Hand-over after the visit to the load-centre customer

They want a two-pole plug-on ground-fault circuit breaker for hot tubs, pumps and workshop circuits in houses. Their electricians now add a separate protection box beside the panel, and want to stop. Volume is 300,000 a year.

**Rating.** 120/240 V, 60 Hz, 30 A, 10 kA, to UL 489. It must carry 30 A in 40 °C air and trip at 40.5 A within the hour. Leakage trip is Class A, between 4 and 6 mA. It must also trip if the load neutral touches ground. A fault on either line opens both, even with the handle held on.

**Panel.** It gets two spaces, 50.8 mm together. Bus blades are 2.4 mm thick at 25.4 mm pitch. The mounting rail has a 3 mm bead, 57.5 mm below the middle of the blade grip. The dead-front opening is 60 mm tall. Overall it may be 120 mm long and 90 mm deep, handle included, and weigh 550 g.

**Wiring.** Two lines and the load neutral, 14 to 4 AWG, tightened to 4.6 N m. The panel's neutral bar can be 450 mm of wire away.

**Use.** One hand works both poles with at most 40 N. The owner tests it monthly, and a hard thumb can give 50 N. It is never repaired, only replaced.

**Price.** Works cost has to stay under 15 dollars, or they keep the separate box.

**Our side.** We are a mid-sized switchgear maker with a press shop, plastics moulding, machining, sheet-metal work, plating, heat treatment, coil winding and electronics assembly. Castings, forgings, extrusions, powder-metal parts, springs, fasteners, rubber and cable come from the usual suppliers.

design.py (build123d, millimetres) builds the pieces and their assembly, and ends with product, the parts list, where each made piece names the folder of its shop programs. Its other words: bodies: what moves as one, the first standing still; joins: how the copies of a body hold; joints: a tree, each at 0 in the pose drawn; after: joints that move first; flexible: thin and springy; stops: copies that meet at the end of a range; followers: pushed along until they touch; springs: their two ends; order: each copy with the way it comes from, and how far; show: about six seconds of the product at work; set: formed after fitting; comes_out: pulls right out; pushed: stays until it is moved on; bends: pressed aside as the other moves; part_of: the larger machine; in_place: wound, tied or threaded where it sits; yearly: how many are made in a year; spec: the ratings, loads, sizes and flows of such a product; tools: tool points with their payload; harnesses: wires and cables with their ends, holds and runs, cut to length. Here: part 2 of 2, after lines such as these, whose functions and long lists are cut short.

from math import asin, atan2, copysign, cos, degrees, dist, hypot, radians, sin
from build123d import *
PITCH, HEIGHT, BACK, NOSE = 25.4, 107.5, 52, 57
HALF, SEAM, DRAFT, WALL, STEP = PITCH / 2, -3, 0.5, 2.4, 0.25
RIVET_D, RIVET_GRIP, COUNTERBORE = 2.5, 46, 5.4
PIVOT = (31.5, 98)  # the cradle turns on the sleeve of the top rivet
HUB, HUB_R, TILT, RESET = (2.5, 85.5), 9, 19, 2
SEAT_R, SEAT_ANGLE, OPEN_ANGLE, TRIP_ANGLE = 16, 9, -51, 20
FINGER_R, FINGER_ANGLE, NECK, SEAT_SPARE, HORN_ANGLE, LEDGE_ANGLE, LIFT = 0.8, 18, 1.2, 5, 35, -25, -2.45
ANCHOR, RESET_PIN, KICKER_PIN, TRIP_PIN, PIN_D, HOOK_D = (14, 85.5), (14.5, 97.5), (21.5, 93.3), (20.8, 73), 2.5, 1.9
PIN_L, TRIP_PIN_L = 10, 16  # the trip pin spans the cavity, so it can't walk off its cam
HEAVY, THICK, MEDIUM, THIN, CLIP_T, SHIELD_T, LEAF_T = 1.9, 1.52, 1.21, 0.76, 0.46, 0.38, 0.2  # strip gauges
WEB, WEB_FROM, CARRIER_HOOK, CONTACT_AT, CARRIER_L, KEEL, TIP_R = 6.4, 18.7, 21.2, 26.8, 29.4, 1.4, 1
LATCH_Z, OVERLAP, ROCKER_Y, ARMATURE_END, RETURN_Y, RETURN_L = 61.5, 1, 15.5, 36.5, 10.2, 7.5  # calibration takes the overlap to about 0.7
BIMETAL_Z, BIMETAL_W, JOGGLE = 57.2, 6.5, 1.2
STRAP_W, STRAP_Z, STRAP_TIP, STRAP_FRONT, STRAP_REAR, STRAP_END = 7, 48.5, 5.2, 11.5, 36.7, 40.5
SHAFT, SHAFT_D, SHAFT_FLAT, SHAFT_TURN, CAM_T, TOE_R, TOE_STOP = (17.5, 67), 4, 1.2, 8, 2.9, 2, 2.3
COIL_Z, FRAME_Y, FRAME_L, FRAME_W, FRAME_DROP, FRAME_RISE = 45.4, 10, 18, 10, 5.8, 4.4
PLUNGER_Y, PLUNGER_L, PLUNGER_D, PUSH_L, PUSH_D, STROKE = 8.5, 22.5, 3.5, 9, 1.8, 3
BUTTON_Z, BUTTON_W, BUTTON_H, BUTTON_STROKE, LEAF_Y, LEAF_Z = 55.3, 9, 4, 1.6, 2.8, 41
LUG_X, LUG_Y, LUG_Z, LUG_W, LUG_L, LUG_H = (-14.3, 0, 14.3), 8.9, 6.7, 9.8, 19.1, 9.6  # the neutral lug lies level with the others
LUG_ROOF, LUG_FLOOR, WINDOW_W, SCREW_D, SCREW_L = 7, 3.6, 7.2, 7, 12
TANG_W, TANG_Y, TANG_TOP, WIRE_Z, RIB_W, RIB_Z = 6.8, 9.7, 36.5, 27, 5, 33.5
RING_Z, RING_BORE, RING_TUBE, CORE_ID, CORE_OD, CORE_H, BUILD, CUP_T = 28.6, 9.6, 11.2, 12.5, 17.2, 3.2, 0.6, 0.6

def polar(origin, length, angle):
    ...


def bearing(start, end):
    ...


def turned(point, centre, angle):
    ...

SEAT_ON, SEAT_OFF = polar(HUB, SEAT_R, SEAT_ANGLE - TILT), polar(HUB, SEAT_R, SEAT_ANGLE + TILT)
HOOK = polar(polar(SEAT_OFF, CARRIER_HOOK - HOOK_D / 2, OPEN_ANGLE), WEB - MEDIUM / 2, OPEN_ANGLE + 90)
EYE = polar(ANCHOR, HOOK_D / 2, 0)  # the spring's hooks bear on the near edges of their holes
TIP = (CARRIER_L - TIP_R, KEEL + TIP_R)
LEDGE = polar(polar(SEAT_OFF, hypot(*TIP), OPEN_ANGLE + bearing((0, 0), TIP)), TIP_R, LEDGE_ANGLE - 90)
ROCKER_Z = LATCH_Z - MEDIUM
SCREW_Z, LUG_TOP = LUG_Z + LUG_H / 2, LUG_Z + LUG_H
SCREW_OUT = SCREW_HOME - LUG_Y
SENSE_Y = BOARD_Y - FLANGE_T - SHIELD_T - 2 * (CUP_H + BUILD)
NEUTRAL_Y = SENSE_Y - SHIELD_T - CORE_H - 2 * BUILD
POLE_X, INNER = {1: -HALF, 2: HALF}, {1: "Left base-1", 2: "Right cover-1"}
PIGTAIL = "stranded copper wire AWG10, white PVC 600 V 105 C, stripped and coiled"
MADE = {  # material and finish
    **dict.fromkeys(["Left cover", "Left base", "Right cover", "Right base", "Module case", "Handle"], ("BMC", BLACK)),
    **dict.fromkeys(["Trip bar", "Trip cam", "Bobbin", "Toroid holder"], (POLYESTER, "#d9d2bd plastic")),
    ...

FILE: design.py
def put(*copies, way=None, travel=30):
    return {"put": list(copies), **({"from": way, "travel": travel} if way else {})}


def hinge(name, at, low, high, on="frame", **more):
    return {"name": name, "type": "hinge", "on": on, "moves": name, "at": at, "axis": PX, "range": [low, high], **more}


PX, NX, PY, NY, PZ, NZ = [1, 0, 0], [-1, 0, 0], [0, 1, 0], [0, -1, 0], [0, 0, 1], [0, 0, -1]


def pole_steps(n):
    return [
        {"group": f"jaw {n}", "steps": [put(f"Jaw-{n}"), put(f"Contact-{n + 2}", way=NZ), put(f"Jaw clip-{n}", way=PZ)]},
        {"group": f"trip unit {n}", "steps": [put(f"Bimetal-{n}"), *[put(f"{piece}-{n}", way=NZ) for piece in ("Yoke", "Armature stop", "Load strap")],
                                              {"put": [f"Armature-{n}"], "path": [[0, -1.25, 0], [0, 0, 10]]}]},
        {"group": f"carrier {n}", "steps": [put(f"Carrier-{n}"), put(f"Contact-{n}", way=PZ)]},
        {"group": f"toggle {n}", "steps": [put(f"Handle-{n}"), put(f"@carrier {n}", way=NX), {"put": [f"Cradle-{n}"], "path": [[0, -3, 15], [0, -15, 35]]},
                                           put(f"Reset pin-{n}", f"Kicker pin-{n}", f"Trip pin-{n}", way=NX),
                                           put(f"Main spring-{n}", way=[0, 1, -0.25])]},
        put(f"@jaw {n}", way=NX), put(f"Rail clip-{n}", way=NX),
        {"group": f"works {n}", "steps": [put(f"@trip unit {n}"), put(f"@toggle {n}", way=PZ), put(f"Arc chute-{n}", way=PY)]},
        put(f"@works {n}", way=NX), put(f"Armature spring-{n}", way=NX)]


def weld(copy, at, out, by="weld", **more):
    return {"on": copy, "by": by, "at": at, "out": out, **more}


def pads(reference):
    return {"board": "Board-1", "ref": reference, "out": NY}


def harness(name, after, start, end, length, way, nets, size, amps):
    return {"name": name, "after": after, "ends": {"a": start, "b": end}, "runs": [["a", length, *way, "b"]],
            "wires": [[net, f"a.{pin}", f"b.{pin}", size, amps] for pin, net in enumerate(nets.split(), 1)]}


def pole_wires(n, x):
    side, tang = x / HALF, f"Tang-{2 * n - 1}"
    return [
        harness(f"Braid {n}", f"@toggle {n}", weld(f"Bimetal-{n}", [x + side * 2, 40.3, BIMETAL_Z - JOGGLE + MEDIUM / 2], [side * 0.4, 0, 1]),
                weld(f"Carrier-{n}", [x + side * 6.4, *polar(SEAT_OFF, 8, OPEN_ANGLE + 28)], [0, 1, -1.2]), 38,
                [[x + side * 5.5, 40.3, 66], [x + side * 6.7, 33.5, 78]], f"L{n}", "4 mm2 PTFE flex brown", 30),
        # Lap-welded to the strap on the open bench; its other end is threaded and welded once the poles are shut
        harness(f"Load wire {n}", f"Load strap-{n}", weld(f"Load strap-{n}", [x, STRAP_REAR + THICK / 2 + 1.4, STRAP_END + 1], NZ),
                weld(tang, [side * (LUG_X[2] - TANG_W / 2), TANG_Y, WIRE_Z], [-side, 0.5, 0], after=tang), 46,
                [[side * u, v, w] for u, v, w in [(11, 38.3, 32), (5, 36.3, 27), (2.2, 31, WIRE_Z), (2.2, 20, WIRE_Z), (4.5, 13.5, WIRE_Z)]],
                f"L{n}", "AWG10 PTFE " + ("black", "red")[n - 1], 30),
        harness(f"Supply lead {n}", tang, weld(tang, [side * 11.8, TANG_Y + THICK / 2, 31.5], PY, "solder"), pads(f"J{n}"), 22,
                [[side * 10.8, 21, 34.5]], f"L{n}", "AWG28 PTFE " + ("black", "red")[n - 1], 0.01)]  # also the board's fusible link


def toggle(handle, cradle, seconds):
    """A move of both poles, with the carriers lying open on their ledges. Fallen cradles keep the trip bar turned."""
    seat = turned(SEAT_OFF, HUB, handle)
    height = dist(LEDGE, seat) * sin(radians(bearing(LEDGE, seat) - LEDGE_ANGLE))
    carrier = LEDGE_ANGLE + degrees(asin((TIP_R - height) / hypot(*TIP))) - bearing((0, 0), TIP) - OPEN_ANGLE - handle
    return {"move": {"handle": handle, "cradle 1": cradle, "cradle 2": cradle, "carrier 1": carrier, "carrier 2": carrier,
                     "trip bar": -SHAFT_TURN * (cradle == TRIP_ANGLE)}, "seconds": seconds}


ON, TRIPPED, CLOSED = -2 * TILT, -21.4, 2 * TILT - OPEN_ANGLE
product = {
    "name": "Two-pole plug-on ground-fault circuit breaker, 30 A",
    "yearly": 300000,
    "part_of": "load centre",
    "pieces": {**{name: {"folder": name.lower().replace(" ", "_"), "material": material, "finish": finish,
                         **({"flexible": True} if name in ("Test spring", "Jaw clip", "Rail clip", "Flap") else {}),
                         **({"set": True} if name == "Trip bar" else {})}
                  for name, (material, finish) in MADE.items()},
               "Rivet": {"bought": f"RIVET {RIVET_D}x{RIVET_GRIP}"}, "Calibration screw": {"bought": "ISO7045 M3x6"},
               **{name: {"bought": f"slotted spring pin ISO 8752 {PIN_D} x {length}, heavy duty, 4.38 kN", "material": "spring steel",
                         "finish": "oiled spring steel", "grams": grams}
                  for name, length, grams in [("Reset pin", PIN_L, 0.23), ("Kicker pin", PIN_L, 0.23), ("Trip pin", TRIP_PIN_L, 0.37)]},
               "Pigtail core": {"bought": PIGTAIL, "material": "copper", "finish": "copper", "grams": 30},
               "Pigtail jacket": {"bought": PIGTAIL, "material": "PVC", "finish": "white plastic", "grams": 9, "flexible": True}},
    "bodies": {"frame": ["Right base-1"], "handle": ["Handle-1", "Handle-2", "Handle tie-1"], "button": ["Test button-1"],
               "plunger": ["Plunger-1"], "trip bar": ["Trip bar-1", "Trip cam-1", "Trip cam-2"],
               **{f"carrier {n}": [f"Carrier-{n}", f"Contact-{n}"] for n in POLE_X},
               **{f"cradle {n}": [f"Cradle-{n}", f"Reset pin-{n}", f"Kicker pin-{n}", f"Trip pin-{n}"] for n in POLE_X},
               **{f"armature {n}": [f"Armature-{n}"] for n in POLE_X},
               **{f"screw {n}": [f"Lug screw-{n}"] for n in (1, 2, 3)}},
    "joins": [[f"{a}-{n}", f"{b}-{n}", how] for n in POLE_X for a, b, how in [
        ("Contact", "Carrier", "solder"), ("Bimetal", "Load strap", "solder"),  # resistance-brazed with silver
        ("Yoke", "Bimetal", "weld"), ("Armature stop", "Yoke", "weld"),  # spot-welded
        ("Calibration screw", "Load strap", "glue"),  # sealed after setting
        ("Jaw clip", "Jaw", "clamp"), ("Reset pin", "Cradle", "press"), ("Kicker pin", "Cradle", "press"), ("Trip pin", "Cradle", "press")]]
    + [join for n in POLE_X for join in [[f"Contact-{n + 2}", f"Jaw-{n}", "solder"], ["Handle tie-1", f"Handle-{n}", "snap"],
                                         [f"Trip cam-{n}", "Trip bar-1", "stake"]]]
    + [[f"{a}-1", f"{b}-1", "glue"] for a, b in [
        ("Sense winding", "Toroid holder"), ("Neutral winding", "Toroid holder"), ("Toroid holder", "Board"), ("Shield", "Toroid holder"),
        ("Wiring label", "Module case"), ("Rating label", "Right base"), ("Flap", "Module case")]]
    + [["Solenoid coil-1", "Bobbin-1", "linked"], ["Shield-2", "Sense winding-1", "glue"],
       ["Pigtail core-1", "Tang-2", "weld"]],  # resistance-welded
    "joints": [hinge("handle", [0, *HUB], ON, RESET, after={"cradle 1": LIFT, "cradle 2": LIFT}),  # its horns lift the cradles, and only past off
               {"name": "button", "type": "slide", "on": "frame", "moves": "button", "at": [-HALF, 0, BUTTON_Z], "axis": PY, "range": [0, BUTTON_STROKE]},
               {"name": "plunger", "type": "slide", "on": "frame", "moves": "plunger", "at": [0, FRAME_Y, COIL_Z], "axis": NY, "range": [0, STROKE],
                "after": {"handle": ON, "carrier 1": CLOSED, "carrier 2": CLOSED}},  # it has power only through the contacts
               hinge("trip bar", [0, *SHAFT], -SHAFT_TURN, 0)]
    + [joint for n, x in POLE_X.items() for joint in [
        hinge(f"armature {n}", [x, ROCKER_Y, ROCKER_Z], -7, 0),
        # The bending bimetal and the pull of the yoke free the cradle as the trip bar does
        hinge(f"cradle {n}", [x, *PIVOT], LIFT, TRIP_ANGLE, after={"handle": ON, "trip bar": -SHAFT_TURN}),
        hinge(f"carrier {n}", [x, *SEAT_OFF], -SEAT_SPARE, CLOSED, on="handle", after={"handle": ON})]]
    + [{"name": f"screw {n}", "type": "screw", "on": "frame", "moves": f"screw {n}", "at": [x, LUG_Y, SCREW_Z], "axis": PY, "pitch": 1,
        "range": [(LUG_ROOF * (n == 1) - SCREW_OUT) * 360, 0],
        "comes_out": n > 1}  # the first opens fully under the flap, and comes out too once that is pulled off
       for n, x in enumerate(LUG_X, 1)],
    # The main spring holds each carrier on its ledge, and past centre throws it onto the fixed contact
    # The plunger or a fallen cradle turns the trip bar; the armature springs bring it back
    "followers": [{"joint": "trip bar", "between": pair, "pushed": True}
                  for pair in (["Trip bar-1", "Plunger-1"], ["Trip cam-1", "Trip pin-1"], ["Trip cam-2", "Trip pin-2"])]
    + [follower for n in POLE_X for follower in [{"joint": f"armature {n}", "between": [f"Armature-{n}", f"Trip cam-{n}", f"Cradle-{n}"], "toward": 1},
                                                 {"joint": f"carrier {n}", "between": [f"Carrier-{n}", INNER[n], f"Kicker pin-{n}"], "pushed": True}]],
    "stops": [{"joint": "handle", "at": ON, "between": ["Handle-1", "Left base-1"]}, {"joint": "handle", "at": RESET, "between": ["Handle-1", "Left base-1"]},
              {"joint": "button", "at": BUTTON_STROKE, "between": ["Test button-1", "Left base-1"]},
              {"joint": "cradle 1", "at": TRIP_ANGLE, "between": ["Cradle-1", "Left base-1"]},
              {"joint": "cradle 2", "at": TRIP_ANGLE, "between": ["Cradle-2", "Right base-1"]},
              *[{"joint": f"carrier {n}", "at": CLOSED, "between": [f"Contact-{n}", f"Contact-{n + 2}"]} for n in POLE_X]],
    "bends": [["Test spring-1", "Test button-1"], ["Flap-1", "Lug screw-1"]],
    "springs": [{"copy": "Plunger spring-1", "from": ["frame", [0, FRAME_Y + MEDIUM, COIL_Z]], "to": ["plunger", [0, PLUNGER_Y + PUSH_L, COIL_Z]]}]
    + [spring for n, x in POLE_X.items() for spring in [
        {"copy": f"Main spring-{n}", "from": [f"cradle {n}", [x, *EYE]], "to": [f"carrier {n}", [x, *HOOK]]},
        {"copy": f"Armature spring-{n}", "from": [f"armature {n}", [x, RETURN_Y, LATCH_Z]], "to": ["frame", [x, RETURN_Y, LATCH_Z + RETURN_L]]}]],
    "harnesses": [wire for n, x in POLE_X.items() for wire in pole_wires(n, x)] + [
        harness("Neutral lead", "Tang-2", weld("Tang-2", [2, TANG_Y - THICK / 2, 26], [1, -1, 0], "solder"), pads("J3"), 45,
                [[7, 5.5, 26], [17, 6.5, 23], [18.7, 10, 22], [16, 18, 22]], "N", "AWG28 PTFE white", 0.01),
        harness("Sense leads", "@Neutral", weld("Sense winding-1", [8.7, SENSE_Y + 0.8, RING_Z - 3], [1, -0.3, -0.5], "lead"), pads("L2"), 11,
                [], "SENSE VREF", "AWG32 PTFE yellow", 0.001),
        harness("Neutral coil leads", "@Neutral", weld("Neutral winding-1", [9.1, NEUTRAL_Y + 1, RING_Z + 1.5], [1, 1, 0], "lead"), pads("L3"), 14,
                [], "N TANK", "AWG32 PTFE blue", 0.005),
        harness("Solenoid leads", "@sensor", weld("Solenoid coil-1", [-4.1, 23.5, COIL_Z], [-1, 0, -1], "lead"), pads("L1"), 25,
                [[-6.2, 23.5, 39], [-10, 24, 32]], "RECT ANODE", "AWG28 PTFE orange", 0.01),
        harness("Test lead", "Test spring-1", weld("Test spring-1", [-HALF, LEAF_Y + 1, LEAF_Z], NZ, "solder"), {**pads("J5"), "after": "@sensor"}, 50,
                [[-12, 4, 33], [-17, 6.5, 24], [-18.7, 10, 22], [-14, 18, 22]], "TEST", "AWG28 PTFE yellow", 0.008)],
    "order": [
        put("Right base-1"), *pole_steps(2),
        {"group": "coil", "steps": [put("Bobbin-1"), {"put": ["Solenoid coil-1"], "in_place": "wound"}]},
        {"group": "solenoid", "steps": [put("Solenoid frame-1"), put("@coil", way=PZ), put("Plunger spring-1", way=PY), put("Plunger-1", way=PY)]},
        {"group": "middle", "steps": [put("Right cover-1"), put("Trip bar-1", way=NX), put("@solenoid", way=NX), put("Left base-1", way=NX),
                                      put("Trip cam-1", way=NX), put("Trip cam-2", way=PX)]},
        put("@middle", way=NX), *pole_steps(1), put("Test button-1", way=NX), put("Test spring-1", way=NX), put("Left cover-1", way=NX),
        # The poles are riveted, then calibrated and sealed from below, before the board is there to be heated
        put("Rivet-1", "Rivet-2", "Rivet-3", way=PX, travel=55), put("Calibration screw-1", "Calibration screw-2", way=NZ),
        {"group": "Sense", "steps": [put("Core cup-1"), put("Sense core-1", way=PY), put("Core cup-2", way=PY),
                                     {"put": ["Sense winding-1"], "in_place": "wound"}]},
        {"group": "Neutral", "steps": [put("Neutral core-1"), {"put": ["Neutral winding-1"], "in_place": "wound"}]},
        {"group": "sensor", "steps": [put("Board-1"), *[put(part, way=NY) for part in ("Toroid holder-1", "Shield-1", "@Sense", "Shield-2", "@Neutral")],
                                      put("Pigtail core-1", "Pigtail jacket-1", way=PY), put("Tang-2", way=NY)]},
        put("@sensor", way=NZ), put("Tang-1", "Tang-3", way=NZ),
        # The lugs are screwed onto their tangs in the open
        put("Lug-1", "Lug-2", "Lug-3", way=NZ), put("Lug screw-1", "Lug screw-2", "Lug screw-3", way=NY),
        put("Module case-1", way=NZ, travel=45), put("Rivet-4", "Rivet-5", way=PX, travel=55),
        put("Handle tie-1", way=[0, *polar((0, 0), -1, TILT)]), put("Flap-1", way=NY), put("Wiring label-1", "Rating label-1", way=NY)],
    "show": [toggle(ON, 0, 1.2), {"move": {"carrier 1": CLOSED, "carrier 2": CLOSED}, "seconds": 0.2},
             {"move": {"button": BUTTON_STROKE}, "seconds": 1}, {"move": {"plunger": STROKE, "trip bar": -SHAFT_TURN}, "seconds": 0.2},
             toggle(ON, TRIP_ANGLE, 0.2), toggle(TRIPPED, TRIP_ANGLE, 0.3), {"move": {"button": 0, "plunger": 0}, "seconds": 1},
             toggle(-12.1, 12, 0.4), toggle(RESET, LIFT, 0.8), toggle(0, 0, 0.4)],
    "spec": {"volts": 240, "amps": 30, "hz": 60, "ka": 10, "watts_lost": 6, "size": [None, None, HEIGHT], "grams": 480,
             "mates": [[f"{piece}-{n}", f"one-inch plug-on {mate}"] for n in POLE_X for piece, mate in [("Jaw", "bus blade"), ("Rail clip", "mounting rail")]],
             "swap": {"pull": NY, "grip": "Right base-1", "release": "Rail clip-1", "live": False, "tools": True}},  # both clips and both jaws let go
}
